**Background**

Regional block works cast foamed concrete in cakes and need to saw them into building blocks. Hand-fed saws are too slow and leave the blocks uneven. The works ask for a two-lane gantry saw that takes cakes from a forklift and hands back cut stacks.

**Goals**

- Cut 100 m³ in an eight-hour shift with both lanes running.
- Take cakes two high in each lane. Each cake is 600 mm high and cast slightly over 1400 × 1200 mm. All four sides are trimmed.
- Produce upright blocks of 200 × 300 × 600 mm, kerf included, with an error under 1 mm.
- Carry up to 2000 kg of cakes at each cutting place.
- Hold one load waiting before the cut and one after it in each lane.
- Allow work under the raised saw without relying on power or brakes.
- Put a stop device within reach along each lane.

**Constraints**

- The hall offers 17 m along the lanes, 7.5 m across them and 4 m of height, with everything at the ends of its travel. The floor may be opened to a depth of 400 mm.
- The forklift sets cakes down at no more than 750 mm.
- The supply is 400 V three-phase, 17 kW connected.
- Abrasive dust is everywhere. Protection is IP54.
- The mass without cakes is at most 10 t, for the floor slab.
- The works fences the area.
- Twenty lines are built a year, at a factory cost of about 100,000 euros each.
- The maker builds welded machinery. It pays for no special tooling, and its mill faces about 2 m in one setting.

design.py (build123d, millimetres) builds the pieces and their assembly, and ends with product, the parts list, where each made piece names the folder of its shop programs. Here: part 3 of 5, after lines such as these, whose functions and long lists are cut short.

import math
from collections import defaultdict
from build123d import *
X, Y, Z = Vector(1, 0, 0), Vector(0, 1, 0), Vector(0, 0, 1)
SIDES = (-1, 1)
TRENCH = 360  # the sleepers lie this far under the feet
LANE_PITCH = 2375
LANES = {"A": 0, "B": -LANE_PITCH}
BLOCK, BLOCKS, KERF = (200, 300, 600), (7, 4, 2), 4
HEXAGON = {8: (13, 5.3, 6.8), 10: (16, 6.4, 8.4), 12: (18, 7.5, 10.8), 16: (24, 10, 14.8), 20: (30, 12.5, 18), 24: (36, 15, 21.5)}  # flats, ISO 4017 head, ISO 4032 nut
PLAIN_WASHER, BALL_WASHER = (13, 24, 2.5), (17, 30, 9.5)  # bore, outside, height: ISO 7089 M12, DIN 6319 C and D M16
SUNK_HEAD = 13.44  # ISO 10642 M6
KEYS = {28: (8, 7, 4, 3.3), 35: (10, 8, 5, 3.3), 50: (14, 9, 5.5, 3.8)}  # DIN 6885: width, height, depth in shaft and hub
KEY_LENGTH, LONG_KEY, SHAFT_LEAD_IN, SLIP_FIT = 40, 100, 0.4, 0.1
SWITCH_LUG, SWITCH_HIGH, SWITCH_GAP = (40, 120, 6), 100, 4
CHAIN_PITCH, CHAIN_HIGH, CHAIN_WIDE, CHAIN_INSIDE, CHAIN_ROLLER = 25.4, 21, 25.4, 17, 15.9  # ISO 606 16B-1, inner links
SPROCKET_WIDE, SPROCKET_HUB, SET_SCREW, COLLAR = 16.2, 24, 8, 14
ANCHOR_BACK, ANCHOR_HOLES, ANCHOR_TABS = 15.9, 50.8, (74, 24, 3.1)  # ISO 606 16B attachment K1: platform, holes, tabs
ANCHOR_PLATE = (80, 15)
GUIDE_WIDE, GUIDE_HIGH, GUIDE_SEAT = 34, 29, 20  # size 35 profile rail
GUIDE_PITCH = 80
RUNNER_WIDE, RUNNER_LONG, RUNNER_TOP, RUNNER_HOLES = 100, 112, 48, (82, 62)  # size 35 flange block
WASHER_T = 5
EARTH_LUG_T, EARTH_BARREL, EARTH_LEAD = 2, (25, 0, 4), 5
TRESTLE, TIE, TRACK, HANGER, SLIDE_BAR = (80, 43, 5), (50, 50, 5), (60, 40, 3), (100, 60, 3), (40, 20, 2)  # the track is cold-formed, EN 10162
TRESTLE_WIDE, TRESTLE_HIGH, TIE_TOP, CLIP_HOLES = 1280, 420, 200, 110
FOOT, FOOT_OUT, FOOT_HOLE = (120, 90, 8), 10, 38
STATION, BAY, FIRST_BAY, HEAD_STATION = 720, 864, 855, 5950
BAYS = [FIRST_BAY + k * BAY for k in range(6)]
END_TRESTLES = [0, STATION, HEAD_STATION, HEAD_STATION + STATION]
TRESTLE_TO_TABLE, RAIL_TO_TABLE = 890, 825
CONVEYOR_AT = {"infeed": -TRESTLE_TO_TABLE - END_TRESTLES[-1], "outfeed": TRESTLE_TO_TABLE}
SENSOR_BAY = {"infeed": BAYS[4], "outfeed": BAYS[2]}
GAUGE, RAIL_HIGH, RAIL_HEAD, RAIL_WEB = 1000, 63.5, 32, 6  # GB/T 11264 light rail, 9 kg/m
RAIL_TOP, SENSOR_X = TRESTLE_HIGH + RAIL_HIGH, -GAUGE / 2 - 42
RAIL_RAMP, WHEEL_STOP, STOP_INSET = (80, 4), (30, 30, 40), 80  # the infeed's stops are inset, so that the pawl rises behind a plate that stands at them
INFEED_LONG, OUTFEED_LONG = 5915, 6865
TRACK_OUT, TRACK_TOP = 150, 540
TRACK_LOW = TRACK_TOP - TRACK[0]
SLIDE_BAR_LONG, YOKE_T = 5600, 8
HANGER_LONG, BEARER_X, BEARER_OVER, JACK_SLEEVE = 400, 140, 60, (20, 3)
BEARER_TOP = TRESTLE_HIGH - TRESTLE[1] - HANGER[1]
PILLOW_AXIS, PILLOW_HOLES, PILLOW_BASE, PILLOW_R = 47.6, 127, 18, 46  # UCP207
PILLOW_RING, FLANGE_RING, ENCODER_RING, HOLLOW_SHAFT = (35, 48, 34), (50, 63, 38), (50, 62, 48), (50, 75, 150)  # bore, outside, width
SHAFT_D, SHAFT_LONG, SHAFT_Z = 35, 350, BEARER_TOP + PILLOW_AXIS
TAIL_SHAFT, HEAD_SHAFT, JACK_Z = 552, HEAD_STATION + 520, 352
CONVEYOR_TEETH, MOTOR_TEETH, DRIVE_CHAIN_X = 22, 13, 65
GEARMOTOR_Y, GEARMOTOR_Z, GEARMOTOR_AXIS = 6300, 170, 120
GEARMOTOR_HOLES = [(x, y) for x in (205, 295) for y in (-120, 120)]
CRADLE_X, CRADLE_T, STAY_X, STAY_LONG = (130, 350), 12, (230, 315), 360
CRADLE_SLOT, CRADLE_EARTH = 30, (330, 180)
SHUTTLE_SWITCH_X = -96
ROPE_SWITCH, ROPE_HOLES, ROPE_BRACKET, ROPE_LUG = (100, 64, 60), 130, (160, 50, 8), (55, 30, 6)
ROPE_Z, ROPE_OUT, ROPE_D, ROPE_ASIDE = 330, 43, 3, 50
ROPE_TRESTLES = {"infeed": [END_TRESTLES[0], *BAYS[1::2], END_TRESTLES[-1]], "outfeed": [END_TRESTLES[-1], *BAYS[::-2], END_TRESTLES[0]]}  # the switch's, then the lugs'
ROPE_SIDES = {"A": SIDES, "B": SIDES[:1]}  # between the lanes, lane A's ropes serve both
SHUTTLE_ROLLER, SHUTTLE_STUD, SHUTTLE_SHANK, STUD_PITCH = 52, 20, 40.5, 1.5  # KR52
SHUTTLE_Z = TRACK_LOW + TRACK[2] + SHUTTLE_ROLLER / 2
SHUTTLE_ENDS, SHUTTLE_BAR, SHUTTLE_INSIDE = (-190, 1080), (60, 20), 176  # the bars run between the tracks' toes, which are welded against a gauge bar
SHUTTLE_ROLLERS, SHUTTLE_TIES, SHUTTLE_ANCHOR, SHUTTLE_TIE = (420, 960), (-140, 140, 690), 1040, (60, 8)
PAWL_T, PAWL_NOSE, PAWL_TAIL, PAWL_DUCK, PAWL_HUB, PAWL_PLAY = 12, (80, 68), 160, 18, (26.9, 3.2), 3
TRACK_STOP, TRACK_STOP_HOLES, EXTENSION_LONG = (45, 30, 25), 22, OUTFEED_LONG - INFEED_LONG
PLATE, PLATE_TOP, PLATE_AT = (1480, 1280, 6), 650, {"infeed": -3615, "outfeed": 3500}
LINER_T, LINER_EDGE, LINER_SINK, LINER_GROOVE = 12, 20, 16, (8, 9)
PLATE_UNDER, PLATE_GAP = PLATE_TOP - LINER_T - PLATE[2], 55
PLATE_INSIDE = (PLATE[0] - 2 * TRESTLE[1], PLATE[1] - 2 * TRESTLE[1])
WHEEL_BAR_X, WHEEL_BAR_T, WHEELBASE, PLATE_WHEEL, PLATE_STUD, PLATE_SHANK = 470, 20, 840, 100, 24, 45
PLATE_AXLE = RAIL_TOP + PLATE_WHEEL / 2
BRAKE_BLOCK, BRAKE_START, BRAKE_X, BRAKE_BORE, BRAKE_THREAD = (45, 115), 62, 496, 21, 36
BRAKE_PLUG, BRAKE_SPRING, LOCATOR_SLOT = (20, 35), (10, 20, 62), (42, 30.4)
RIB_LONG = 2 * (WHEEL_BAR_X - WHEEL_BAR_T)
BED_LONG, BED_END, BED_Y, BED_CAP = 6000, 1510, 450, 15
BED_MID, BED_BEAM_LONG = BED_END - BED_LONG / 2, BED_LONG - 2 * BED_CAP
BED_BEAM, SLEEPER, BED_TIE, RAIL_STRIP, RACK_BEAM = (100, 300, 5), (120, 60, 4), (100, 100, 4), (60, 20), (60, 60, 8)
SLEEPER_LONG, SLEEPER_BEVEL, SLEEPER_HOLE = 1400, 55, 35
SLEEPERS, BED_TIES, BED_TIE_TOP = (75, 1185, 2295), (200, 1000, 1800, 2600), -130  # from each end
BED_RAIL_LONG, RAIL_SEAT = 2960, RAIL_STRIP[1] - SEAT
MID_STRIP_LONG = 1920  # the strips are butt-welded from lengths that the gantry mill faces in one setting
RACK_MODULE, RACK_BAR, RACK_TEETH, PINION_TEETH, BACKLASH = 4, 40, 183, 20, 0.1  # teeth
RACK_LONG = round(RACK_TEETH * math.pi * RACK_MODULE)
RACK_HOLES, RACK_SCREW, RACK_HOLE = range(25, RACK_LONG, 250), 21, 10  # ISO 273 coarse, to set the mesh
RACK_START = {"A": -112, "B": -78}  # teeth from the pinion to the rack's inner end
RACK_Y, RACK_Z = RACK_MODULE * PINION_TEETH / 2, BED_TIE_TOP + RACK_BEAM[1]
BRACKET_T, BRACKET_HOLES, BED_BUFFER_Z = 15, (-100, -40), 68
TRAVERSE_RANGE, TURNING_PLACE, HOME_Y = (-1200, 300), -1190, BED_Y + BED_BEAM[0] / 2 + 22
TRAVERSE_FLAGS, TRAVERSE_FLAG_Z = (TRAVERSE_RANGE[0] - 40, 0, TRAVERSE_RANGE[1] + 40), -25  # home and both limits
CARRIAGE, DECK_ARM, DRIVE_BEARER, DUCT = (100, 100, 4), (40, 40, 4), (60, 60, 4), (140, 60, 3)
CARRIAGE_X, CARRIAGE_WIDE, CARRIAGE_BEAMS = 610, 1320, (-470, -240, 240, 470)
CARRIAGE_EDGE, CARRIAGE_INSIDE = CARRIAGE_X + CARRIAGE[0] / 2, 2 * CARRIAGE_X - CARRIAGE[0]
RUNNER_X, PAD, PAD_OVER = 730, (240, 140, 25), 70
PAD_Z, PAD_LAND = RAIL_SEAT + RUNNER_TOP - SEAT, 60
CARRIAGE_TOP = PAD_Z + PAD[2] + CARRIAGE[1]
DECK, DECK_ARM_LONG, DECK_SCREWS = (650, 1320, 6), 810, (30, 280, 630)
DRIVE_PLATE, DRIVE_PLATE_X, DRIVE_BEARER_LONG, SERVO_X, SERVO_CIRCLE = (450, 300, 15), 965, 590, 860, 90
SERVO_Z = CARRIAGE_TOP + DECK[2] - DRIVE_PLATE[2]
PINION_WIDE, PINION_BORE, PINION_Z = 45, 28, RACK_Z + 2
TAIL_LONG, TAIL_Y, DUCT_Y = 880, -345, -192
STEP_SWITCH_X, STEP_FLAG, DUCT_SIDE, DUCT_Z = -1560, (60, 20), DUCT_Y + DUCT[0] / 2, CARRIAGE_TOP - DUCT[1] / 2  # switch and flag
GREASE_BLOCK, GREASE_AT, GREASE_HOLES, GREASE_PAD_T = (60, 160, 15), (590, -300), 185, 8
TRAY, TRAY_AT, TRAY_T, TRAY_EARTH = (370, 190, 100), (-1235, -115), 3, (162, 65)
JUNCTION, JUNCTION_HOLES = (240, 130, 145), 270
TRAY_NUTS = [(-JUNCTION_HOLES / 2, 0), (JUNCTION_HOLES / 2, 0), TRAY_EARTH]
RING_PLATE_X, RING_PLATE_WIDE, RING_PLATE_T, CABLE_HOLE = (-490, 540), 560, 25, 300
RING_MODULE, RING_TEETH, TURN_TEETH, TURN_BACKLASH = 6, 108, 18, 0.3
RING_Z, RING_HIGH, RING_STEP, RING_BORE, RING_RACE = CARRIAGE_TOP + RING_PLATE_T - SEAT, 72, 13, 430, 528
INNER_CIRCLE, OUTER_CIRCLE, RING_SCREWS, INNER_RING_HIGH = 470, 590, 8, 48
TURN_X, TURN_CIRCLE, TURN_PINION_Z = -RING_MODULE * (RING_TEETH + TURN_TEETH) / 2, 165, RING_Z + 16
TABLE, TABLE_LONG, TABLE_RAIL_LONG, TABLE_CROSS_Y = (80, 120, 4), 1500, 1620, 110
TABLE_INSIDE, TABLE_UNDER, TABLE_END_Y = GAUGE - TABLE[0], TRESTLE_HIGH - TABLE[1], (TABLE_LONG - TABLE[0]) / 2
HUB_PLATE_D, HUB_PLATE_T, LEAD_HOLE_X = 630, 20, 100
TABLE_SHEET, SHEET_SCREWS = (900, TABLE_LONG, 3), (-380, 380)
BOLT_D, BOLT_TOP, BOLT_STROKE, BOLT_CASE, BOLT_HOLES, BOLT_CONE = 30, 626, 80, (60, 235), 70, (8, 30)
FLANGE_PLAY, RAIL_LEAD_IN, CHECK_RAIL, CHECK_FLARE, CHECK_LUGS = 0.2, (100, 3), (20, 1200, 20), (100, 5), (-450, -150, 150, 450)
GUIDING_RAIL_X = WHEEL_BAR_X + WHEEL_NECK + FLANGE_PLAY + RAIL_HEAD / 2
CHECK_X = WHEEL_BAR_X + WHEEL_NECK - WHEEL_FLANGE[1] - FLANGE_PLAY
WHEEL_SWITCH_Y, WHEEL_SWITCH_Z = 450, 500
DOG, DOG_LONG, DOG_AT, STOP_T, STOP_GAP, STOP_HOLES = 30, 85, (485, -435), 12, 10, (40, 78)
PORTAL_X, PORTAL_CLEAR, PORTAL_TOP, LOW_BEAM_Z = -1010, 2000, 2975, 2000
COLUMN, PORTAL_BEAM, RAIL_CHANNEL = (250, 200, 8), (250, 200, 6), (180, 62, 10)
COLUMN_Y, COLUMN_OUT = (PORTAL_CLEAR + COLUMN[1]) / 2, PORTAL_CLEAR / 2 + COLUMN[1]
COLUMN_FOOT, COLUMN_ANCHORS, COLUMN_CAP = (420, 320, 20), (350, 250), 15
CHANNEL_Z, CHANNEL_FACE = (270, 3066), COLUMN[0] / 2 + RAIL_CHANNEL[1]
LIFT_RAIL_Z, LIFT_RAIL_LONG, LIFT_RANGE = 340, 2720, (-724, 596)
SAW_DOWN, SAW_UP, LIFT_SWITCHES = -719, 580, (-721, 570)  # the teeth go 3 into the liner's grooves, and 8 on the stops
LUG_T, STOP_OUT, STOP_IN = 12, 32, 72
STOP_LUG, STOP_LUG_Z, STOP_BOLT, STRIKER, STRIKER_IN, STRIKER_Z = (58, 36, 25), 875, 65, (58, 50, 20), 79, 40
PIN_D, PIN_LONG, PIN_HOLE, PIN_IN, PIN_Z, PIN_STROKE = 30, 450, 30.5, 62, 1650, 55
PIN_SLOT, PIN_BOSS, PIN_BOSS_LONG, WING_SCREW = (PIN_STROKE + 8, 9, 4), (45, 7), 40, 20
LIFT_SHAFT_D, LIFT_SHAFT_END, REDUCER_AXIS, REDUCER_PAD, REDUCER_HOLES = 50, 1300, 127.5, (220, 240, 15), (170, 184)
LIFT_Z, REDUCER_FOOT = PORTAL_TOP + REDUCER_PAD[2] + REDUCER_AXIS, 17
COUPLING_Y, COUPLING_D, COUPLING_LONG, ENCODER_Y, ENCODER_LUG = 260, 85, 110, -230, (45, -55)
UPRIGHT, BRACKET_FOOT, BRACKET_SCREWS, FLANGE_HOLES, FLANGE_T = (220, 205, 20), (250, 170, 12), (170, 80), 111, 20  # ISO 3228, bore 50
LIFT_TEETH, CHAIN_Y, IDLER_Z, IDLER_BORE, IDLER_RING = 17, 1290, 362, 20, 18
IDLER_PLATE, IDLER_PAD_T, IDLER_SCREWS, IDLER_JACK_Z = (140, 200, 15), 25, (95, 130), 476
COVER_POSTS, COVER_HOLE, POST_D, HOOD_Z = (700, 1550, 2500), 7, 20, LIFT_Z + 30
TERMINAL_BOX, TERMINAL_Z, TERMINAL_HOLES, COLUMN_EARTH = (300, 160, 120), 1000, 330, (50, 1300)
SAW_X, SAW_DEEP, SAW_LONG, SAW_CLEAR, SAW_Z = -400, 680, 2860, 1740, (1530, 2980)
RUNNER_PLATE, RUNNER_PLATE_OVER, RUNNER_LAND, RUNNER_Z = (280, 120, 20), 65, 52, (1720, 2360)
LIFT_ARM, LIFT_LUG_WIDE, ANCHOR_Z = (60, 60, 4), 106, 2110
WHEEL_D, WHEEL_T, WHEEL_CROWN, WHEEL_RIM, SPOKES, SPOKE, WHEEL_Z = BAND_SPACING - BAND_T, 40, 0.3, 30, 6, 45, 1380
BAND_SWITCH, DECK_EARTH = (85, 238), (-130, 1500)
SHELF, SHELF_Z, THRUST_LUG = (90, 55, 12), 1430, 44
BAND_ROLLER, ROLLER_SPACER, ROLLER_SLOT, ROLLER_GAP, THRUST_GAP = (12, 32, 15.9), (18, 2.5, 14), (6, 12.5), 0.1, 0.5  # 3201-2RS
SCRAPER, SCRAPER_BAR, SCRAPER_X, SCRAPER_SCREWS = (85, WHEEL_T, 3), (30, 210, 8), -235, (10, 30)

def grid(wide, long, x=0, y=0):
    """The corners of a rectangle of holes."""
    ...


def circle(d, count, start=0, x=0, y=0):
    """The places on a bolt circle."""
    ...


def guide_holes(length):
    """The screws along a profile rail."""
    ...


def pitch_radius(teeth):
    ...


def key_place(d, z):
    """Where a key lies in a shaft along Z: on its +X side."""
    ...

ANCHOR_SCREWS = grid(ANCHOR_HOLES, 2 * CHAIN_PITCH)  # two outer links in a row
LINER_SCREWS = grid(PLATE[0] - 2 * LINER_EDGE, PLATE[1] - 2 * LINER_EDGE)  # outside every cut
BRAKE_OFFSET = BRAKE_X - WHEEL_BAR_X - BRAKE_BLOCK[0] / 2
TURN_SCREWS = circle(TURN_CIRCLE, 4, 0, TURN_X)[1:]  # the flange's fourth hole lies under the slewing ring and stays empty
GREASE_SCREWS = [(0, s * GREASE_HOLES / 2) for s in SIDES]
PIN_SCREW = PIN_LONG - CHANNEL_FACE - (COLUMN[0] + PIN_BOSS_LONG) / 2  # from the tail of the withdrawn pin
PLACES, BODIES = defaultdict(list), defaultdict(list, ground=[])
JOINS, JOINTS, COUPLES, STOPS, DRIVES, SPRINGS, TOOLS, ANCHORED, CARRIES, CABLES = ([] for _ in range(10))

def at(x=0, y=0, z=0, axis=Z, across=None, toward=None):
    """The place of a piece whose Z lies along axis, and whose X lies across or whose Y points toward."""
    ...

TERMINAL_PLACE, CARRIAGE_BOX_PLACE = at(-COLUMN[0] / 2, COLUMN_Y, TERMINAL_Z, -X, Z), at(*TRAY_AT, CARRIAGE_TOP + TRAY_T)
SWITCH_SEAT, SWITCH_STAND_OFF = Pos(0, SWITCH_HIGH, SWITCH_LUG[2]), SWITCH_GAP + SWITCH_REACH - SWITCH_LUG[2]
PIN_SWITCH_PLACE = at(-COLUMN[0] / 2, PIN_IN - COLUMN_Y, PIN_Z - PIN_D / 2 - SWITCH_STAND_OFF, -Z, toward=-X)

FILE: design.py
STEP_SWITCH_PLACE = at(STEP_SWITCH_X + SWITCH_HIGH, DUCT_SIDE + SWITCH_LUG[2], DUCT_Z, -Y, toward=-X)
WHEEL_SWITCH_PLACES = [at(-(GAUGE + TABLE[0]) / 2, s * WHEEL_SWITCH_Y, WHEEL_SWITCH_Z - SWITCH_HIGH, -X, toward=Z) for s in SIDES]
SCRAPER_PLACE = at(SCRAPER_X, SAW_CLEAR / 2, WHEEL_Z, -Y)
GREASE_PLACE = at(*GREASE_AT, CARRIAGE_TOP + GREASE_PAD_T)
EARTHS = {"portal": at(-COLUMN[0] / 2, COLUMN_Y + COLUMN_EARTH[0], COLUMN_EARTH[1], -X, -Z), "saw": at(*DECK_EARTH, SAW_Z[0], across=-X),
          "carriage": CARRIAGE_BOX_PLACE * at(*TRAY_EARTH, across=-Y), "conveyor": Pos(0, GEARMOTOR_Y) * at(*CRADLE_EARTH, GEARMOTOR_Z - GEARMOTOR_AXIS, across=Y)}


def lane_place(lane):
    return Pos(LANES[lane], 0, TRENCH)


def shuttle_switch_place(end):
    """Beside the track post of the trestle next to the table: that trestle, and the lug's place."""
    s, y = (-1, END_TRESTLES[-1]) if end == "infeed" else (1, END_TRESTLES[0])
    under = SHUTTLE_Z - SHUTTLE_BAR[0] / 2 - SWITCH_STAND_OFF
    return y, at(SHUTTLE_SWITCH_X - SWITCH_HIGH, y + s * (TRACK[0] + SWITCH_LUG[0]) / 2, under, -Z, toward=X)


def rope_switch_place(end, s):
    """On the conveyor's side s, with its sockets down."""
    return at(s * (TRESTLE_WIDE / 2 + ROPE_BRACKET[2]), ROPE_TRESTLES[end][0] + ROPE_ASIDE, ROPE_Z, s * X, -s * Y)


def rounded(vector):
    return [round(v, 3) + 0.0 for v in vector]


def names(items):
    return [items] if isinstance(items, str) else [name for item in items for name in names(item)]


class Unit:
    """A sub-assembly: its place, the body that it moves with, and the steps that build it."""

    def __init__(self, name, place, body="ground"):
        self.name, self.place, self.body, self.steps = name, place, body, []

    def part(self, name, place=Pos(), body=None):
        return Unit(f"{self.name} {name}", self.place * place, body or self.body)

    def point(self, x, y, z):
        return rounded((self.place * Pos(x, y, z)).position)

    def way(self, direction):
        return rounded((self.place * Pos(direction)).position - self.place.position)

    def copy(self, piece, place, body=None):
        PLACES[piece].append(self.place * place)
        name = f"{piece}-{len(PLACES[piece])}"
        BODIES[body or self.body].append(name)
        return name

    def step(self, copies, way=Z, travel=300):
        self.steps.append({"put": names(copies), "from": self.way(way), "travel": travel})
        return copies

    def put(self, piece, place, way=Z, travel=300, body=None):
        """One copy, or one at each of several places."""
        copies = [self.copy(piece, p, body) for p in place] if isinstance(place, list) else self.copy(piece, place, body)
        return self.step(copies, way, travel)

    def weld(self, piece, place, to, way=Z, travel=300):
        """MIG fillet welds."""
        copies = self.put(piece, place, way, travel)
        JOINS.extend([a, b, "weld"] for a in names(copies) for b in names(to))
        return copies

    def screws(self, piece, face, places=((0, 0),), travel=80, body=None):
        """Screws or nuts at places on a face, driven along its normal; all on shafts, shuttles, plates and saw frames take threadlocker."""
        return self.put(piece, [face * Pos(x, y) for x, y in places], face.z_axis.direction, travel, body)

    def thread(self, piece, place):
        """A chain that is laid round its sprockets and closed by its joining link, or a belt that is rolled on."""
        name = self.copy(piece, place)
        self.steps.append({"put": [name], "in_place": "threaded"})
        return name

    def take(self, unit, way=Z, travel=500, path=None):
        """Fits a unit that was built aside."""
        how = {"path": [self.way(move) for move in path]} if path else {"from": self.way(way), "travel": travel}
        self.steps += [{"group": unit.name, "steps": unit.steps}, {"put": ["@" + unit.name], **how}]

    def joint(self, name, kind, point, axis, limits=None, **more):
        """A joint on this unit's body; it moves the body of the same name."""
        limits = {"range": list(limits)} if limits else {}
        JOINTS.append({"name": name, "type": kind, "on": self.body, "moves": name, "at": self.point(*point), "axis": self.way(axis), **limits, **more})

    def key(self, d, place, z, length=KEY_LENGTH, body=None):
        return self.screws(f"Key {KEYS[d][0]}x{length}", place * key_place(d, z), body=body)

    def sprocket(self, piece, bore, place, way, body, travel=300):
        """A sprocket on its key, locked by a set screw."""
        self.key(bore, place, SPROCKET_HUB / 2, body=body)
        name = self.put(piece, place, way, travel, body)
        self.set_screw(bore, place, (SPROCKET_WIDE + SPROCKET_HUB) / 2, body)
        return name

    def set_screw(self, bore, place, z, body):
        self.screws("Set screw", place * key_place(bore, z) * Pos(0, 0, KEYS[bore][1] + SET_SCREW), body=body)

    def collar_screw(self, size, place, body):
        """Locks the collar of a bearing or an encoder to its shaft."""
        bore, _, wide = size
        self.screws("Set screw", place * at(0, bore / 2 + SET_SCREW, (wide + COLLAR) / 2, Y), body=body)

    def rivet_nuts(self, face, places, wall):
        """Threads for a wall that is too thin to tap."""
        JOINS.extend([nut, wall, "crimp"] for nut in self.screws("Rivet nut", face, places, 200))  # upset behind the wall

    def earth(self, place, screw="Button screw M6x10"):
        """A ring terminal on a bare spot, under a screw of its own."""
        self.screws("Earth lug", place, travel=200)
        self.screws(screw, place * Pos(0, 0, EARTH_LUG_T), travel=200)

    def end_screw(self, face, body=None):
        """A thick washer and a screw in the end of a shaft."""
        self.screws("End washer", face, body=body)
        self.screws("Screw M10x20", face * Pos(0, 0, WASHER_T), body=body)

    def anchor_links(self, place, body):
        """Two attachment links in the chain."""
        return self.put("Chain anchor", [place * Pos(0, s * CHAIN_PITCH) for s in SIDES], place.z_axis.direction, body=body)

    def anchor_screws(self, place, body):
        """Bolts a plate to the tabs of those links."""
        self.screws("Screw M8x30", place * Pos(0, 0, ANCHOR_BACK + ANCHOR_PLATE[1]), ANCHOR_SCREWS, body=body)
        self.screws("Nut M8", place * at(0, 0, ANCHOR_BACK - ANCHOR_TABS[2], -Z), ANCHOR_SCREWS, 16, body)

    def band_roller(self, face):
        """A bearing on a screw and a spacer, locked in a slot of the plate behind the face."""
        thin, spacer = PLAIN_WASHER[2], ROLLER_SPACER[2]
        for piece, z in (("Washer M12", 0), ("Roller spacer", thin), ("Band roller", thin + spacer), ("Screw M12x60", thin + spacer + BAND_ROLLER[2])):
            self.screws(piece, face * Pos(0, 0, z))
        back = face * at(0, 0, -SHELF[2], -Z)
        self.screws("Washer M12", back)
        self.screws("Nut M12", back * Pos(0, 0, thin))


def trestle(frame, y, kind, number):
    unit = frame.part(f"trestle {number}", Pos(0, y))
    half = TRESTLE_WIDE / 2
    tie = unit.put(f"{kind} tie bar", at(half - TRESTLE[2], -TIE[0] / 2, TIE_TOP, -X, toward=-Z))
    legs = [unit.weld(f"{kind} leg", at(s * half, 0, FOOT[2], toward=-s * X), tie, s * X) for s in SIDES]
    top = unit.weld(f"{kind} top bar", at(-half, 0, TRESTLE_HIGH, X, toward=-Z), legs)
    ANCHORED.extend(unit.weld("Foot", at(s * (half - FOOT_OUT), across=s * X), leg, -Z) for s, leg in zip(SIDES, legs))
    hanger = kind == "Station" and unit.weld("Hanger", at(-HANGER_LONG / 2, 0, BEARER_TOP + HANGER[1] / 2, X, toward=Z), top, Y)
    if y == STATION:
        unit.weld("Jack sleeve", [at(s * BEARER_X, -HANGER[0] / 2, JACK_Z, Y) for s in SIDES], hanger, Y)
    frame.take(unit)
    return top, hanger, legs


def conveyor_frame(conveyor, end, start, lane):
    """The weldment. Its y runs from the tail trestle; start is where rails and tracks begin."""
    frame = conveyor.part("frame")
    tops, hangers, legs = {}, {}, {}
    for number, y in enumerate(sorted(END_TRESTLES + BAYS), 1):
        tops[y], hangers[y], legs[y] = trestle(frame, y, "Station" if y in END_TRESTLES else "Trestle", number)
    carrying = [y for y in tops if y > start]
    rails = frame.weld(f"{end.title()} rail", [at(s * GAUGE / 2, start, TRESTLE_HIGH, Y, toward=Z) for s in SIDES], [tops[y] for y in carrying])
    far_end = start + STOP_INSET if end == "infeed" else start + OUTFEED_LONG - WHEEL_STOP[2]
    for s, rail in zip(SIDES, rails):
        frame.weld("Wheel stop", at(s * GAUGE / 2, far_end, RAIL_TOP + WHEEL_STOP[1] / 2, Y), rail)
    for y in (0, HEAD_STATION):
        frame.weld("Bearer", [at(s * BEARER_X, y - BEARER_OVER, BEARER_TOP, Y, toward=-Z) for s in SIDES], [hangers[y], hangers[y + STATION]], Y if y else -Y, 1000)
    stays = [frame.weld("Motor stay", [at(x - s * TIE[0] / 2, y + s * TRESTLE[0] / 2, GEARMOTOR_Z - GEARMOTOR_AXIS, toward=s * Y) for x in STAY_X], tops[y], Z, 500)
             for y, s in ((HEAD_STATION, 1), (HEAD_STATION + STATION, -1))]
    frame.weld("Motor cradle", at(0, GEARMOTOR_Y, GEARMOTOR_Z - GEARMOTOR_AXIS - CRADLE_T), stays, -Z, 30)
    slide = frame.weld("Chain slide", at(0, STATION, TRESTLE_HIGH + SLIDE_BAR[1] / 2, Y, toward=Z), [tops[y] for y in tops if STATION <= y <= HEAD_STATION])
    yokes = frame.weld("Track yoke", [at(0, y + (BAY + YOKE_T) / 2, TRESTLE_HIGH, -Y, toward=Z) for y in BAYS], slide, -Z)
    for s in SIDES:
        posts = {y: frame.weld("Track post", at(s * TRACK_OUT, y, TRESTLE_HIGH, toward=-s * X), tops[y]) for y in carrying}
        if s < 0:
            y, place = shuttle_switch_place(end)
            frame.weld("Switch lug", place, posts[y], -X)
        seam = start + INFEED_LONG
        middle = at(s * TRACK_OUT, 0, TRACK_LOW + TRACK[0] / 2, s * Y, toward=-s * X)
        first = frame.weld("Track", Pos(0, start if s > 0 else seam) * middle, [yokes, [posts[y] for y in posts if y < seam]])
        if end == "outfeed":
            frame.weld("Track extension", Pos(0, seam if s > 0 else seam + EXTENSION_LONG) * middle, [first, [posts[y] for y in posts if y > seam]])
    sensor_y = SENSOR_BAY[end]
    lug = at(SENSOR_X, sensor_y, TRESTLE_HIGH, -X, toward=Z)
    frame.weld("Switch lug", lug, tops[sensor_y])
    first, *others = ROPE_TRESTLES[end]
    stations = {s: rope_switch_place(end, s) for s in ROPE_SIDES[lane]}
    for s, station in stations.items():
        frame.weld("Rope bracket", station * Pos(0, 0, -ROPE_BRACKET[2]), legs[first][s > 0], s * X)
        for y in others:
            frame.weld("Rope lug", at(s * TRESTLE_WIDE / 2, y - ROPE_LUG[2] / 2, ROPE_Z, Y, s * X), legs[y][s > 0], s * X)
    conveyor.take(frame)
    for s, station in stations.items():
        conveyor.step([conveyor.copy("Rope switch", station), conveyor.copy("Rope switch button", station * Pos(0, 0, ROPE_SWITCH[2]))], s * X)
        conveyor.screws("Button screw M6x12", station * Pos(0, 0, 6), [(k * ROPE_HOLES / 2, 0) for k in SIDES], 200)
    conveyor.earth(EARTHS["conveyor"])
    conveyor.screws("Proximity switch", lug * SWITCH_SEAT)


def conveyor_shaft(conveyor, which, y, sprockets):
    """A keyed shaft is pushed through its sprockets from the side; its pillow blocks are bolted through the bearers' slots."""
    body = f"{conveyor.name} {which} shaft"
    seats = [at(x, y, SHAFT_Z, -X, Z) for x in sprockets]
    wheels = conveyor.put("Conveyor sprocket", seats, body=body)
    unit = conveyor.part(f"{which} shaft", body=body)
    unit.put(f"{which.title()} shaft", at(SHAFT_LONG / 2, y, SHAFT_Z, -X, Z))
    for seat in seats:
        unit.key(SHAFT_D, seat, SPROCKET_HUB / 2)
    conveyor.take(unit, X, 1000)
    for seat in seats:
        conveyor.set_screw(SHAFT_D, seat, (SPROCKET_WIDE + SPROCKET_HUB) / 2, body)
    for s in SIDES:
        place = at(s * BEARER_X, y, SHAFT_Z, s * X, toward=Z)
        conveyor.step([conveyor.copy("Pillow block", at(s * BEARER_X, y, SHAFT_Z)), conveyor.copy("Pillow insert", place, body)], s * X, 700)
        conveyor.collar_screw(PILLOW_RING, place, body)
    holes = grid(2 * BEARER_X, PILLOW_HOLES)
    for s in SIDES:
        bolts = [conveyor.copy("Bolt M12x40", at(a, y + b, BEARER_TOP + PILLOW_BASE)) for a, b in holes if a * s > 0]
        conveyor.steps.append({"put": bolts, "path": [[0, 0, 45], [s * 700, 0, 0]]})
    conveyor.screws("Nut M12", at(0, y, BEARER_TOP - TRESTLE[2], -Z), holes, 150)
    conveyor.joint(body, "hinge", (0, y, SHAFT_Z), -X)
    return body, wheels

def shuttle(conveyor, pivot, tail):
    """The pusher; tail is the way along y in which its body trails from the pawl."""
    body = conveyor.name
    unit = conveyor.part("shuttle", Pos(0, pivot, SHUTTLE_Z), body)
    half, (high, thick) = SHUTTLE_INSIDE / 2, SHUTTLE_BAR
    anchor_z = SHAFT_Z + pitch_radius(CONVEYOR_TEETH) - SHUTTLE_Z
    first = unit.put("Shuttle bar", at(tail * half, axis=tail * X, toward=Z))
    ties = unit.weld("Shuttle tie", [at(0, tail * y, -high / 2) for y in SHUTTLE_TIES], first)
    ties.append(unit.weld("Anchor tie", at(0, tail * SHUTTLE_ANCHOR, anchor_z + ANCHOR_BACK), first))
    unit.weld("Shuttle bar", at(-tail * (half + thick), axis=tail * X, toward=Z), ties)
    pawl = unit.part("pawl", body=f"{body} pawl")
    hub = pawl.put("Pawl hub", at(0.5 - half, axis=X))
    nose = pawl.weld("Pawl", at(-PAWL_T / 2, axis=X, toward=Z), hub, X)
    pawl.put("Pawl pin", at(-half, axis=X), X, body=body)
    unit.take(pawl)
    for s in SIDES:
        unit.screws("Screw M10x35", at(s * (half + thick), axis=s * X))
        unit.screws("Shuttle roller", at(s * (half + thick), axis=s * X), [(tail * y, 0) for y in SHUTTLE_ROLLERS])
        unit.screws("Nut M20x1.5", at(s * half, axis=-s * X), [(tail * y, 0) for y in SHUTTLE_ROLLERS])
    unit.joint(pawl.body, "hinge", (0, 0, 0), -X, (0, PAWL_DUCK), holds_by="load", after={body: -100})
    STOPS.append({"joint": pawl.body, "at": 0, "between": [nose, ties[tail < 0]]})
    links = at(0, pivot + tail * SHUTTLE_ANCHOR, SHUTTLE_Z + anchor_z)
    anchor, _ = conveyor.anchor_links(links, body)
    conveyor.take(unit, Y, 1300 if tail < 0 else 4000)
    conveyor.anchor_screws(links, body)
    return anchor


def conveyor(line, lane, end):
    infeed = end == "infeed"
    origin = CONVEYOR_AT[end]
    unit = Unit(f"{end} {lane}", lane_place(lane) * Pos(0, origin))
    start = (-RAIL_TO_TABLE - INFEED_LONG if infeed else RAIL_TO_TABLE) - origin
    conveyor_frame(unit, end, start, lane)
    tail, (tail_wheel,) = conveyor_shaft(unit, "tail", TAIL_SHAFT, [0])
    head, (head_wheel, driven_wheel) = conveyor_shaft(unit, "head", HEAD_SHAFT, [0, DRIVE_CHAIN_X])

    # Two studs through the hanger push the tail's pillow blocks back, to tension the chain.
    tip = TAIL_SHAFT + math.sqrt(PILLOW_R ** 2 - (SHAFT_Z - JACK_Z - 6) ** 2)
    jacks = [(s * BEARER_X, 0) for s in SIDES]
    for s in SIDES:
        unit.put("Nut M12", at(s * BEARER_X, STATION - HANGER[0] / 2, JACK_Z, -Y), s * X, 700)
    unit.screws("Stud M12x200", at(0, tip + 200, JACK_Z, Y), jacks, 350)
    unit.screws("Nut M12", at(0, STATION + HANGER[0] / 2, JACK_Z, Y), jacks, 250)

    motor = f"{unit.name} motor"
    drive = unit.part("drive", Pos(0, GEARMOTOR_Y, GEARMOTOR_Z))
    seat = at(DRIVE_CHAIN_X, axis=-X, across=Z)
    gearmotor = drive.step([drive.copy("Conveyor gearmotor", at()), drive.copy("Gearmotor shaft", seat, motor)])
    small_wheel = drive.sprocket("Motor sprocket", SHAFT_D, seat, -X, motor)
    unit.take(drive, X, 700)
    unit.screws("Bolt M12x45", at(0, GEARMOTOR_Y, GEARMOTOR_Z - GEARMOTOR_AXIS + 18), GEARMOTOR_HOLES, 60)
    unit.screws("Nut M12", at(0, GEARMOTOR_Y, GEARMOTOR_Z - GEARMOTOR_AXIS - CRADLE_T, -Z), GEARMOTOR_HOLES, 25)
    rise = Vector(0, HEAD_SHAFT - GEARMOTOR_Y, SHAFT_Z - GEARMOTOR_Z)
    short_chain = unit.thread("Drive chain", at(DRIVE_CHAIN_X, GEARMOTOR_Y, GEARMOTOR_Z, X, rise.normalized()))
    chain = unit.thread("Conveyor chain", at(0, TAIL_SHAFT, SHAFT_Z, X))

    pushed = -PLATE[1] / 2 if infeed else PLATE_AT[end] + PLATE_INSIDE[1] / 2
    pivot = pushed - PAWL_PLAY - PAWL_NOSE[0] - origin
    anchor = shuttle(unit, pivot, -1 if infeed else 1)
    switch = unit.copy("Proximity switch", shuttle_switch_place(end)[1] * SWITCH_SEAT)
    unit.steps.append({"put": [switch], "path": [[0, 0, -25], [30, -60 if infeed else 60, 0], [0, 0, -300], [-900, 0, 0]]})
    stops = (start + TRACK_STOP[0] / 2, start + INFEED_LONG + (-TRACK_STOP[0] / 2 if infeed else EXTENSION_LONG / 2))
    for s in SIDES:
        for k, y in zip(SIDES, stops):
            web = at(s * TRACK_OUT, y, TRACK_LOW + TRACK[0] / 2, s * X, toward=Z)
            unit.put("Track stop", web * at(-TRACK_STOP[0] / 2, 0, -TRACK[2] - TRACK_STOP[2] / 2, X, toward=Z), k * Y, 600)
            unit.screws("Screw M10x20", web, [(a * TRACK_STOP_HOLES / 2, 0) for a in SIDES])
    reach = (SHUTTLE_ROLLER + TRACK_STOP[0]) / 2
    rollers = sorted(pivot + (-y if infeed else y) for y in SHUTTLE_ROLLERS)
    travel = [round(stop - s * reach - roller, 2) for s, stop, roller in zip(SIDES, stops, rollers)]
    unit.joint(unit.name, "slide", (0, pivot, SHUTTLE_Z), Y, travel, after={f"{unit.name} pawl": PAWL_DUCK})
    unit.joint(motor, "hinge", (0, GEARMOTOR_Y, GEARMOTOR_Z), -X)
    COUPLES.extend([{"follows": head, "drive": unit.name, "ratio": math.degrees(1 / pitch_radius(CONVEYOR_TEETH)), "between": [head_wheel, anchor], "belt": chain},
                    {"follows": tail, "drive": head, "between": [tail_wheel, head_wheel], "belt": chain},
                    {"follows": motor, "drive": head, "between": [small_wheel, driven_wheel], "belt": short_chain}])
    # 5.1 N m x 43 x 22/13 x 0.85 on a radius of 89 mm; 1400 rpm gives 179 mm/s.
    DRIVES.append({"joint": unit.name, "by": gearmotor, "rated": 3500, "peak": 7000, "speed": 175, "brake": True})
    line.take(unit, Z, 800)


def bottom_plate(line, name, place):
    """A wheeled plate with its two cakes."""
    unit = Unit(name, place, name)
    middle = PLATE_UNDER - TRESTLE[0] / 2
    wide, long = (size / 2 for size in PLATE_INSIDE)
    skin = unit.put("Plate skin", at(0, 0, PLATE_UNDER))
    rib = unit.weld("Plate rib", at(-RIB_LONG / 2, 0, PLATE_UNDER - TRESTLE[1], X, toward=Z), skin, -Z)
    bars = unit.weld("Wheel bar", [at(s * RIB_LONG / 2, 0, PLATE_AXLE, s * X, toward=Z) for s in SIDES], [skin, rib], -Z)
    ends = unit.weld("Plate end", [at(-wide, s * long, middle, X, toward=s * Y) for s in SIDES], [skin, bars], -Z)
    unit.weld("Plate side", [at(s * wide, -long, middle, Y, toward=s * X) for s in SIDES], [skin, ends], -Z)
    axles = [(k * WHEELBASE / 2, 0) for k in SIDES]
    for s, wheel_bar in zip(SIDES, bars):
        # Two wheels have a drag brake, so that the plate stays on the pawl and stands where it is left:
        # 2 x 14 mm x 60 N/mm x 0.35 = 590 N stops 2.2 t from 175 mm/s within 60 mm, and from the last 20 mm/s within 1.
        brake = at(s * BRAKE_X, s * WHEELBASE / 2, PLATE_AXLE, -s * Y, toward=s * X)
        unit.weld("Brake block", brake * Pos(0, -BRAKE_OFFSET, BRAKE_START), wheel_bar, -Z)
        unit.screws("Plate wheel", at(s * WHEEL_BAR_X, 0, PLATE_AXLE, s * X), axles)
        unit.screws("Nut M24x1.5", at(s * RIB_LONG / 2, 0, PLATE_AXLE, -s * X), axles)
        for piece, z in (("Brake plug", PLATE_WHEEL / 2), ("Brake spring", PLATE_WHEEL / 2 + BRAKE_PLUG[1]), ("Bolt M24x30", BRAKE_START + BRAKE_BLOCK[1])):
            unit.screws(piece, brake * Pos(0, 0, z), travel=150)
    liner = unit.put("Plate liner", at(0, 0, PLATE_TOP - LINER_T))
    unit.screws("Sunk screw M6x16", at(0, 0, PLATE_TOP - (LINER_SINK - SUNK_HEAD) / 2), LINER_SCREWS)
    below = [liner] * BLOCKS[0] * BLOCKS[1]
    for tier in range(BLOCKS[2]):
        blocks = unit.put("Block", [Pos(0, 0, PLATE_TOP + tier * BLOCK[2]) * spot for spot in GridLocations(*BLOCK[:2], *BLOCKS[:2])])
        JOINS.extend([a, b, "rests"] for a, b in zip(blocks, below))
        below = blocks
    line.take(unit)


def bed(line):
    unit = Unit("bed", Pos(BED_MID, 0, TRENCH))
    half, low = BED_LONG / 2, -BED_BEAM[1]
    nose = round(SLEEPER_LONG - SLEEPER[1] * math.tan(math.radians(SLEEPER_BEVEL))) / 2
    first = unit.put("Bed beam", at(-BED_BEAM_LONG / 2, -BED_Y, low / 2, X, toward=Z))
    spots = [s * (half - x) for s in SIDES for x in BED_TIES]
    ties = unit.weld("Bed tie", [at(x, BED_BEAM[0] / 2 - BED_Y, BED_TIE_TOP - BED_TIE[1] / 2, Y, toward=Z) for x in spots], first)
    beams = [first, unit.weld("Bed beam", at(-BED_BEAM_LONG / 2, BED_Y, low / 2, X, toward=Z), ties, Y)]
    unit.weld("Sleeper", [at(s * (half - x), -nose, low - SLEEPER[1] / 2, Y, toward=Z) for s in SIDES for x in SLEEPERS], beams, -Z)
    for s, beam in zip(SIDES, beams):
        middle = unit.weld("Middle strip", at(-MID_STRIP_LONG / 2, s * BED_Y, RAIL_STRIP[1] / 2, X, toward=Z), beam)
        unit.weld("Rail strip", [at(x, s * BED_Y, RAIL_STRIP[1] / 2, X, toward=Z) for x in (-BED_RAIL_LONG, MID_STRIP_LONG / 2)], [beam, middle])
        unit.weld("Bed cap", [at(k * BED_BEAM_LONG / 2, s * BED_Y, low / 2, k * X, toward=Z) for k in SIDES], beam, Z, 400)
    seats = {lane: Pos(LANES[lane] - BED_MID) * carriage_turn(lane) * Pos(SERVO_X + RACK_START[lane] * math.pi * RACK_MODULE, RACK_Y, RACK_Z) for lane in LANES}
    for lane, seat in seats.items():
        x0, x1 = sorted((seat * Pos(x, 0)).position.X for x in (0, RACK_LONG))
        unit.weld("Rack beam", seat * at(0, RACK_SCREW, -RACK_BEAM[1] / 2, X, toward=Z), [tie for x, tie in zip(spots, ties) if x0 < x < x1])
        flag = Pos(LANES[lane] - BED_MID) * carriage_turn(lane) * at(-CARRIAGE_X, BED_Y + BED_BEAM[0] / 2, TRAVERSE_FLAG_Z, Y)
        unit.weld("Switch flag", [Pos(x, 0) * flag for x in TRAVERSE_FLAGS], beams[flag.position.Y > 0])
    racks = {}
    for lane, seat in seats.items():
        racks[lane] = unit.put("Rack", seat)
        unit.screws("Screw M8x50", seat * Pos(0, 0, RACK_BAR), [(x, RACK_SCREW) for x in RACK_HOLES])
    for k in SIDES:
        rails = [at(0, s * BED_Y, RAIL_SEAT, toward=k * X) for s in SIDES]
        unit.put("Bed rail", rails)
        unit.put("Screw M8x30", [rail * Pos(0, y, GUIDE_SEAT) for rail in rails for y in guide_holes(BED_RAIL_LONG)], Z, 80)
    for lane, x in LANES.items():
        places = [at(x - BED_MID + a, b, RAIL_SEAT, toward=X) for a, b in grid(2 * RUNNER_X, 2 * BED_Y)]
        unit.put("Guide block", places, X if x > BED_MID else -X, 3100, f"traverse {lane}")
    for k in SIDES:
        faces = [at(k * half, s * BED_Y, 0, k * X, toward=Z) for s in SIDES]
        unit.put("End bracket", faces, k * X)
        unit.put("Bolt M12x30", [face * Pos(0, z, BRACKET_T) for face in faces for z in BRACKET_HOLES], k * X, 80)
        unit.put("Buffer", [at(k * half, s * BED_Y, BED_BUFFER_Z, -k * X) for s in SIDES], -k * X, 40)
        unit.put("Nut M10", [face * Pos(0, BED_BUFFER_Z, BRACKET_T) for face in faces], k * X, 80)
    line.take(unit)
    return racks


def carriage_turn(lane):
    """The two carriages are alike and stand back to back."""
    return Rot(0, 0, 0 if lane == "A" else 180)


def pinion_motor(parent, case, case_place, output, seat, body):
    """A gearmotor with the key in its output, lifted into the carriage from below."""
    unit = parent.part(case.lower())
    motor = unit.step([unit.copy(case, case_place), unit.copy(output, seat, body)])
    unit.key(PINION_BORE, seat, PINION_WIDE / 2, body=body)
    parent.take(unit, -Z)
    return motor


def carriage(line, lane, rack):
    body, turn = f"traverse {lane}", f"table {lane}"
    unit = Unit(f"carriage {lane}", lane_place(lane) * carriage_turn(lane), body)
    middle = CARRIAGE_TOP - CARRIAGE[1] / 2
    first = unit.put("Carriage cross beam", at(-CARRIAGE_X, -CARRIAGE_WIDE / 2, middle, Y, toward=Z))
    beams = unit.weld("Carriage beam", [at(-CARRIAGE_INSIDE / 2, y, middle, X, toward=Z) for y in CARRIAGE_BEAMS], first)
    crosses = [first, unit.weld("Carriage cross beam", at(CARRIAGE_X, -CARRIAGE_WIDE / 2, middle, Y, toward=Z), beams)]
    for s, cross in zip(SIDES, crosses):
        unit.weld("Runner pad", [at(s * RUNNER_X, k * BED_Y, PAD_Z, across=s * X) for k in SIDES], cross, -Z)
        unit.weld("Carriage cap", [at(s * CARRIAGE_X, k * CARRIAGE_WIDE / 2, middle, k * Y) for k in SIDES], cross)
    unit.weld("Grease pad", at(*GREASE_AT, CARRIAGE_TOP), crosses[1])
    unit.weld("Ring plate", at(0, 0, CARRIAGE_TOP), beams[1:3])
    arms = unit.weld("Deck arm", [at(CARRIAGE_EDGE, s * BED_Y, CARRIAGE_TOP - DECK_ARM[1] / 2, X, toward=Z) for s in SIDES], crosses[1])
    bearer_y = (DRIVE_PLATE[1] + DRIVE_BEARER[0]) / 2
    bearers = unit.weld("Drive bearer", [at(CARRIAGE_EDGE, s * bearer_y, CARRIAGE_TOP - DRIVE_BEARER[1] / 2, X, toward=Z) for s in SIDES], crosses[1])
    unit.weld("Drive plate", at(DRIVE_PLATE_X, 0, SERVO_Z), bearers)
    tail = at(-CARRIAGE_EDGE, TAIL_Y, middle, -X, toward=Z)
    unit.weld("Tail cap", tail * Pos(0, 0, TAIL_LONG), unit.weld("Tail arm", tail, first), -X)
    duct = unit.weld("Cable duct", at(-CARRIAGE_EDGE, DUCT_Y, DUCT_Z, -X, toward=Z), first)
    unit.weld("Switch lug", STEP_SWITCH_PLACE, duct, Y)
    unit.weld("Step flag", at(-LANE_PITCH - STEP_SWITCH_X, DUCT_SIDE, DUCT_Z, Y), duct, Y)
    tray = unit.weld("Tray", at(TRAY_AT[0], TRAY_AT[1] + TRAY[1] / 2, CARRIAGE_TOP, -Y), duct)
    (dog_x, dog_y), back = DOG_AT, DOG / 2 + STOP_GAP
    stops = [at(dog_x, dog_y - back, CARRIAGE_TOP, -Y, toward=Z), at(-dog_y - back, dog_x, CARRIAGE_TOP, -X, toward=Z)]
    lug = at(-CARRIAGE_X, HOME_Y, PAD_Z + PAD[2], Y, toward=-Z)
    unit.weld("Switch lug", lug, first, -Z)
    for stop, beam in zip(stops, (beams[0], beams[-1])):
        unit.weld("Table stop", stop, beam)
    for place in (lug, STEP_SWITCH_PLACE):
        unit.screws("Proximity switch", place * SWITCH_SEAT)
    unit.screws("Buffer", tail * Pos(0, 0, TAIL_LONG + LUG_T))
    stop_screws = []
    for stop in stops:
        unit.screws("Proximity switch", stop * Pos(0, STOP_HOLES[1], STOP_T))
        unit.screws("Nut M12", stop * Pos(0, STOP_HOLES[0], STOP_T))
        stop_screws += unit.screws("Bolt M12x40", stop * Pos(0, STOP_HOLES[0], 40 - STOP_GAP))
    deck = at(CARRIAGE_EDGE, 0, CARRIAGE_TOP)
    for s, arm in zip(SIDES, arms):
        unit.rivet_nuts(deck, [(x, s * BED_Y) for x in DECK_SCREWS], arm)
    unit.rivet_nuts(CARRIAGE_BOX_PLACE, TRAY_NUTS, tray)
    unit.put("Grease block", GREASE_PLACE)
    unit.screws("Button screw M6x12", GREASE_PLACE * Pos(0, 0, 6), GREASE_SCREWS)
    unit.earth(EARTHS["carriage"], "Button screw M6x16")
    unit.put("Carriage box", CARRIAGE_BOX_PLACE)
    unit.screws("Button screw M6x20", CARRIAGE_BOX_PLACE * Pos(0, 0, 6), [(s * JUNCTION_HOLES / 2, 0) for s in SIDES], 200)

    # Traverse: 2.39 N m x 50 x 0.85 on a radius of 40 mm; 1200 rpm gives 100 mm/s.
    spin = f"{body} pinion"
    seat = at(SERVO_X, 0, PINION_Z + PINION_WIDE, -Z, Y)
    servo = pinion_motor(unit, "Servo gearmotor", at(SERVO_X, 0, SERVO_Z), "Servo output", seat, spin)
    pinion_copy = unit.put("Traverse pinion", seat, -Z, body=spin)
    unit.end_screw(seat * Pos(0, 0, PINION_WIDE), spin)
    unit.screws("Screw M8x30", at(SERVO_X, 0, SERVO_Z + DRIVE_PLATE[2]), circle(SERVO_CIRCLE, 6))
    unit.joint(spin, "hinge", (SERVO_X, 0, PINION_Z), Z)
    # The carriages travel in step: each has a switch that loses the other's flag 30 out of step and stops both, and a buffer that meets it at 103.
    # The bed's buffers stop the outer one. The PLC lets them go only with the saws up, the plates located and the shuttles off the tables.
    ahead = {"traverse B": TRAVERSE_RANGE[0]} if lane == "A" else {"traverse A": TRAVERSE_RANGE[1]}
    Unit(body, lane_place(lane)).joint(body, "slide", (0, 0, PAD_Z), X, TRAVERSE_RANGE, after={**ahead, f"lift {lane}": SAW_UP, f"infeed {lane}": -1500})
    COUPLES.append({"follows": spin, "drive": body, "ratio": unit.way(Y)[1] * math.degrees(1 / RACK_Y), "between": [pinion_copy, rack]})
    DRIVES.append({"joint": body, "by": servo, "rated": 2500, "peak": 6000, "speed": 100, "brake": True})

    # Table: 3.75 N m x 100 x 0.5, held to the reducer's 180 N m, x 6 x 0.93; 1400 rpm gives 14 degrees a second.
    spin = f"{turn} pinion"
    seat = at(TURN_X, 0, TURN_PINION_Z)
    motor = pinion_motor(unit, "Turn gearmotor", at(TURN_X, 0, CARRIAGE_TOP), "Turn output", seat, spin)
    unit.screws("Screw M10x40", at(0, 0, CARRIAGE_TOP + RING_PLATE_T), TURN_SCREWS)
    gear_ring = unit.copy("Slewing gear ring", at(0, 0, RING_Z), turn)
    unit.step([unit.copy("Slewing inner ring", at(0, 0, RING_Z)), gear_ring])
    unit.screws("Screw M16x65", at(0, 0, RING_Z + INNER_RING_HIGH), circle(INNER_CIRCLE, RING_SCREWS), 100)
    pinion_copy = unit.put("Turn pinion", seat, body=spin)
    unit.end_screw(seat * Pos(0, 0, PINION_WIDE), spin)
    dog = table(unit, lane)
    unit.joint(spin, "hinge", (TURN_X, 0, RING_Z), Z)
    clear = {"traverse A": TURNING_PLACE, "traverse B": TURNING_PLACE, f"lift {lane}": SAW_UP}
    unit.joint(turn, "hinge", (0, 0, RING_Z), Z, (0, 90), after=clear)
    STOPS.extend({"joint": turn, "at": angle, "between": [dog, screw]} for angle, screw in zip((0, 90), stop_screws))
    COUPLES.append({"follows": spin, "drive": turn, "ratio": -RING_TEETH / TURN_TEETH, "between": [pinion_copy, gear_ring]})
    DRIVES.append({"joint": turn, "by": motor, "rated": 1000, "peak": 1400, "speed": 14, "brake": True})
    line.take(unit, Z, 800)
    for x, y in grid(2 * RUNNER_X, 2 * BED_Y):
        line.screws("Screw M10x40", unit.place * at(x, y, PAD_Z + PAD[2], toward=X), grid(*RUNNER_HOLES), 200, body)
    line.put("Deck", unit.place * deck, body=body)
    line.screws("Button screw M6x20", unit.place * deck * Pos(0, 0, DECK[2]), [(x, s * BED_Y) for x in DECK_SCREWS for s in SIDES], body=body)


def table(carriage_unit, lane):
    body, lock = f"table {lane}", f"locator {lane}"
    unit = carriage_unit.part("table", body=body)
    middle = TABLE_UNDER + TABLE[1] / 2
    hub = unit.put("Hub plate", at(0, 0, TABLE_UNDER - HUB_PLATE_T))
    crosses = unit.weld("Table cross beam", [at(-TABLE_INSIDE / 2, s * TABLE_CROSS_Y, middle, X, toward=Z) for s in SIDES], hub)
    sides = unit.weld("Table side", [at(s * GAUGE / 2, -TABLE_LONG / 2, middle, Y, toward=Z) for s in SIDES], crosses)
    ends = unit.weld("Table end", [at(-TABLE_INSIDE / 2, s * TABLE_END_Y, middle, X, toward=Z) for s in SIDES], sides)
    # One rail is set in against the flanges and has a check rail; the groove between them squares the plate within 0.2.
    rails = [unit.weld("Table rail", at(x, -TABLE_RAIL_LONG / 2, TRESTLE_HIGH, Y, toward=Z), side) for x, side in zip((-GUIDING_RAIL_X, GAUGE / 2), sides)]
    lugs = unit.weld("Check lug", [at(-CHECK_X, y, RAIL_TOP - 2 * CHECK_RAIL[2]) for y in CHECK_LUGS], rails[0], X)
    unit.weld("Check rail", at(-CHECK_X, 0, RAIL_TOP - CHECK_RAIL[2]), lugs)
    # Both switches see a wheel only while the plate stands within 7 of the middle; the bolt's cone draws it in from 8.
    unit.weld("Switch lug", WHEEL_SWITCH_PLACES, sides[0], -X)
    unit.put("Proximity switch", [place * SWITCH_SEAT for place in WHEEL_SWITCH_PLACES], -X, 80)
    dog = unit.weld("Table dog", at(*DOG_AT, TABLE_UNDER - DOG_LONG), sides[1], -Z)
    for s, end in zip(SIDES, ends):
        unit.rivet_nuts(at(0, s * TABLE_END_Y, TRESTLE_HIGH), [(x, 0) for x in SHEET_SCREWS], end)
    carriage_unit.take(unit)
    fitted = Unit(unit.name, unit.place, body)
    fitted.steps = carriage_unit.steps
    fitted.screws("Screw M16x45", at(0, 0, TABLE_UNDER), circle(OUTER_CIRCLE, RING_SCREWS), 250)
    locator = fitted.step([fitted.copy("Locator", at(0, 0, TABLE_UNDER)), fitted.copy("Locator bolt", at(0, 0, TABLE_UNDER), lock)])
    fitted.screws("Screw M8x30", at(0, 0, TABLE_UNDER + 15), grid(BOLT_HOLES, BOLT_HOLES), 350)
    fitted.put("Table sheet", at(0, 0, TRESTLE_HIGH))
    fitted.screws("Button screw M6x16", at(0, 0, TRESTLE_HIGH + TABLE_SHEET[2]), [(x, s * TABLE_END_Y) for x in SHEET_SCREWS for s in SIDES])
    fitted.joint(lock, "slide", (0, 0, BOLT_TOP), Z, (-BOLT_STROKE, 0))
    DRIVES.append({"joint": lock, "by": locator, "rated": 1000, "peak": 1500, "speed": 15, "brake": True})
    TOOLS.append({"on": hub, "at": unit.point(0, 0, PLATE_TOP + BLOCK[2]), "payload_kg": 2000})
    CARRIES.append({"on": rails, "newtons": 20000})
    return dog


def portal_frame(portal):
    frame = portal.part("frame")
    columns = []
    for s in SIDES:
        place = at(0, s * COLUMN_Y, COLUMN_FOOT[2], toward=s * Y)
        if columns:
            columns.append(frame.weld("Column", place, beams, Y))
        else:
            columns.append(frame.put("Pin column", place))
            beams = [frame.weld(piece, at(0, -PORTAL_CLEAR / 2, z, Y, toward=Z), columns, Y) for piece, z in (("Low beam", LOW_BEAM_Z), ("Portal beam", PORTAL_TOP - PORTAL_BEAM[1] / 2))]
    for s, column in zip(SIDES, columns):
        y = s * COLUMN_Y
        ANCHORED.append(frame.weld("Column foot", at(0, y), column, -Z))
        frame.weld("Column cap", at(0, y, PORTAL_TOP), column)
        channel = frame.weld("Rail channel" if s > 0 else "Pin channel", at(CHANNEL_FACE, y, CHANNEL_Z[0], toward=-X), column, X)
        lower = frame.weld("Lift strip", at(CHANNEL_FACE + RAIL_STRIP[1] / 2, y, LIFT_RAIL_Z, toward=X), channel, X)
        frame.weld("Lift strip", at(CHANNEL_FACE + RAIL_STRIP[1] / 2, y, LIFT_RAIL_Z + LIFT_RAIL_LONG / 2, toward=X), [channel, lower], X)
        frame.weld("Channel cap", at(CHANNEL_FACE, y, CHANNEL_Z[1] + LUG_T * (s > 0), -s * Z), channel)
        frame.weld("Stop lug", at(CHANNEL_FACE, y - s * STOP_IN, STOP_LUG_Z), channel, X)
        frame.weld("Idler pad", at(0, s * COLUMN_OUT, IDLER_Z, s * Y, toward=Z), column, s * Y)
        frame.weld("Jack lug", at(0, s * COLUMN_OUT, IDLER_JACK_Z, across=s * Y), column, s * Y)
        frame.weld("Cover post", [at(0, s * COLUMN_OUT, z, s * Y) for z in COVER_POSTS], column, s * Y)
    frame.weld("Pin boss", at(-COLUMN[0] / 2, PIN_IN - COLUMN_Y, PIN_Z, -X, Z), columns[0], -X)
    frame.weld("Switch lug", PIN_SWITCH_PLACE, columns[0], -X)
    frame.weld("Reducer pad", at(0, 0, PORTAL_TOP), beams[1])
    frame.weld("Encoder stay", at(ENCODER_LUG[0], ENCODER_Y - 25, PORTAL_TOP, -Y), beams[1])
    portal.take(frame)


def service_pin(portal, lane):
    """For work under the saw it is pushed in beneath the lower striker; the lift runs only while the switch sees its tail."""
    body, y, tail = f"service pin {lane}", PIN_IN - COLUMN_Y, CHANNEL_FACE - PIN_LONG
    portal.screws("Proximity switch", PIN_SWITCH_PLACE * SWITCH_SEAT)
    pin = portal.put("Service pin", at(tail, y, PIN_Z, X, Z), -X, PIN_LONG, body)
    screw = portal.put("Wing screw", at(tail + PIN_SCREW, y, PIN_Z + PIN_D / 2 - PIN_SLOT[2] + WING_SCREW, across=Y), Z, 80)
    portal.joint(body, "slide", (0, y, PIN_Z), X, (0, PIN_STROKE), holds_by=[screw, pin])
    STOPS.extend({"joint": body, "at": x, "between": [pin, screw]} for x in (0, PIN_STROKE))


def lift_drive(portal, body):
    """Reducer, cross shaft, bearing brackets and sprockets, built on the bench and lowered onto the portal."""
    unit = portal.part("lift drive", Pos(0, 0, LIFT_Z))
    along = at(axis=Y, across=Z)
    unit.put("Long shaft", at(0, -LIFT_SHAFT_END, 0, Y, Z), body=body)
    unit.key(LIFT_SHAFT_D, along, 0, LONG_KEY, body)
    case, hollow = unit.copy("Lift reducer", at()), unit.copy("Hollow shaft", along, body)
    unit.step([case, unit.copy("Lift motor", at()), hollow], Y, 500)
    ring = unit.copy("Encoder ring", at(0, ENCODER_Y, 0, Y), body)
    unit.step([unit.copy("Encoder", at(0, ENCODER_Y, 0, -Y)), ring], -Y, 1200)
    unit.collar_screw(HOLLOW_SHAFT, along, body)
    unit.collar_screw(ENCODER_RING, at(0, ENCODER_Y, 0, Y), body)
    seats = [COUPLING_Y + s * COUPLING_LONG / 4 for s in SIDES]
    unit.key(LIFT_SHAFT_D, along, seats[0], body=body)
    unit.put("Coupling", along * Pos(0, 0, COUPLING_Y - COUPLING_LONG / 2), Y, body=body)
    half = unit.part("short shaft", body=body)
    half.put("Short shaft", at(0, LIFT_SHAFT_END, 0, -Y, Z))
    half.key(LIFT_SHAFT_D, along, seats[1])
    unit.take(half, Y)
    for z in seats:
        unit.set_screw(LIFT_SHAFT_D, along, z, body)
    wheels, low = [], PORTAL_TOP + COLUMN_CAP - LIFT_Z
    for s in SIDES:
        bracket = unit.part(f"bracket {s + 2}", at(toward=s * Y))
        foot = bracket.put("Bracket foot", at(0, COLUMN_Y, low))
        upright = bracket.weld("Bracket upright", at(0, COLUMN_OUT, 0, -Y), foot)
        bracket.weld("Gusset", [at(k * 22 + LUG_T / 2, COLUMN_OUT - UPRIGHT[2], low + BRACKET_FOOT[2], -X, toward=Z) for k in SIDES], [foot, upright])
        unit.take(bracket, s * Y)
        face = at(0, s * COLUMN_OUT, 0, s * Y)
        insert = unit.copy("Flange insert", face * Pos(0, 0, FLANGE_RING[2] / 2 + 1), body)
        unit.step([unit.copy("Flange bearing", face), insert], s * Y)
        unit.collar_screw(FLANGE_RING, face * Pos(0, 0, FLANGE_RING[2] / 2 + 1), body)
        unit.screws("Bolt M16x40", face * Pos(0, 0, FLANGE_T), grid(FLANGE_HOLES, FLANGE_HOLES), 150)
        wheels.append(unit.sprocket("Lift sprocket", LIFT_SHAFT_D, at(0, s * CHAIN_Y, 0, -s * Y, Z), s * Y, body))
    portal.take(unit)
    portal.screws("Bolt M12x30", at(0, 0, LIFT_Z - REDUCER_AXIS + REDUCER_FOOT), grid(*REDUCER_HOLES))
    portal.screws("Bolt M12x30", at(0, 0, PORTAL_TOP + COLUMN_CAP + BRACKET_FOOT[2]), [p for s in SIDES for p in grid(*BRACKET_SCREWS, 0, s * COLUMN_Y)])
    portal.screws("Button screw M6x12", at(0, ENCODER_Y - 31, LIFT_Z, -Y), [ENCODER_LUG])
    portal.joint(body, "hinge", (0, 0, LIFT_Z), -Y)
    return [case, hollow], wheels


def lift_anchor(s):
    return at(pitch_radius(LIFT_TEETH), s * CHAIN_Y, ANCHOR_Z, X, toward=Z)


def portal(line, lane):
    lift = f"lift {lane}"
    unit = Unit(f"portal {lane}", lane_place(lane) * Pos(PORTAL_X, 0))
    portal_frame(unit)
    service_pin(unit, lane)
    stops = {}
    for s in SIDES:
        rail = at(CHANNEL_FACE + RAIL_SEAT, s * COLUMN_Y, LIFT_RAIL_Z, X, toward=Z)
        # The saw frame's strikers meet a rubber buffer at the top and a steel screw at the bottom.
        stop = Pos(CHANNEL_FACE + STOP_OUT, s * (COLUMN_Y - STOP_IN))
        top = unit.put("Buffer", stop * at(0, 0, CHANNEL_Z[1], -Z), -Z)
        unit.screws("Nut M10", stop * at(0, 0, CHANNEL_Z[1] + LUG_T))
        unit.screws("Nut M16", stop * at(0, 0, STOP_LUG_Z + STOP_LUG[2]))
        landing = RUNNER_Z[0] - STRIKER_Z - STRIKER[2] / 2 + LIFT_RANGE[0]
        stops[s] = unit.put("Bolt M16x65", stop * at(0, 0, landing - HEXAGON[16][1])), top
        runners = [unit.copy("Guide block", rail * Pos(0, z - LIFT_RAIL_Z), lift) for z in RUNNER_Z]
        unit.step([unit.copy("Lift rail", rail), runners], X)
        covered = [y for y in guide_holes(LIFT_RAIL_LONG) if any(abs(LIFT_RAIL_Z + y - z) < GUIDE_PITCH for z in RUNNER_Z)]
        for holes in ([y for y in guide_holes(LIFT_RAIL_LONG) if y not in covered], covered):
            unit.screws("Screw M8x30", rail * Pos(0, 0, GUIDE_SEAT), [(0, y) for y in holes])
        unit.steps[-1]["aside"] = {runner: [0, 0, 2 * GUIDE_PITCH] for runner in runners}
    shaft_body = f"{lift} shaft"
    motor, wheels = lift_drive(unit, shaft_body)
    chains, anchors = [], []
    for s, wheel in zip(SIDES, wheels):
        idler = f"{lift} idler {1 if s < 0 else 2}"
        face = at(0, s * (COLUMN_OUT + IDLER_PAD_T), IDLER_Z, s * Y, toward=Z)
        stud = unit.part(f"idler stud {s + 2}", face)
        stud.weld("Idler stud", at(0, 0, IDLER_PLATE[2]), stud.put("Idler plate", at()))
        unit.take(stud, s * Y)
        unit.screws("Washer M12", face * Pos(0, 0, IDLER_PLATE[2]), grid(*IDLER_SCREWS))
        unit.screws("Bolt M12x40", face * Pos(0, 0, IDLER_PLATE[2] + PLAIN_WASHER[2]), grid(*IDLER_SCREWS))
        # A jack screw pushes the idler's plate down to tension the chain, and takes its pull.
        jack = Pos(0, s * (COLUMN_OUT + STOP_OUT))
        unit.screws("Nut M16", jack * at(0, 0, IDLER_JACK_Z + STOP_LUG[2]))
        unit.screws("Bolt M16x65", jack * at(0, 0, IDLER_Z + IDLER_PLATE[1] / 2 + STOP_BOLT))
        middle = at(0, s * CHAIN_Y, IDLER_Z, s * Y, Z)
        sprocket = unit.copy("Idler sprocket", middle, idler)
        unit.step([unit.copy("Idler ring", middle), sprocket], s * Y)
        unit.end_screw(middle * Pos(0, 0, IDLER_RING / 2))
        chains.append(unit.thread("Lift chain", middle))
        anchors += unit.anchor_links(lift_anchor(s), lift)
        unit.joint(idler, "hinge", (0, s * CHAIN_Y, IDLER_Z), -Y)
        COUPLES.append({"follows": idler, "drive": shaft_body, "between": [sprocket, wheel], "belt": chains[-1]})
    unit.step([unit.copy("Terminal box", TERMINAL_PLACE), unit.copy("Stop button", TERMINAL_PLACE * Pos(80, 0, TERMINAL_BOX[2]))], -X)
    unit.screws("Button screw M6x12", TERMINAL_PLACE * Pos(0, 0, 6), [(s * TERMINAL_HOLES / 2, 0) for s in SIDES], 200)
    unit.earth(EARTHS["portal"])
    unit.joint(lift, "slide", (CHANNEL_FACE, 0, RUNNER_Z[0]), Z, LIFT_RANGE)
    COUPLES.insert(0, {"follows": shaft_body, "drive": lift, "ratio": math.degrees(1 / pitch_radius(LIFT_TEETH)), "between": [wheels[0], anchors[0]], "belt": chains[0]})
    # 10.2 N m x 100 x 0.66, x 0.97 for chains and bearings, on a radius of 69 mm; 1400 rpm gives 101 mm/s.
    DRIVES.append({"joint": lift, "by": motor, "rated": 9400, "peak": 15000, "speed": 100, "brake": True})
    line.take(unit, Z, 1000)
    return stops
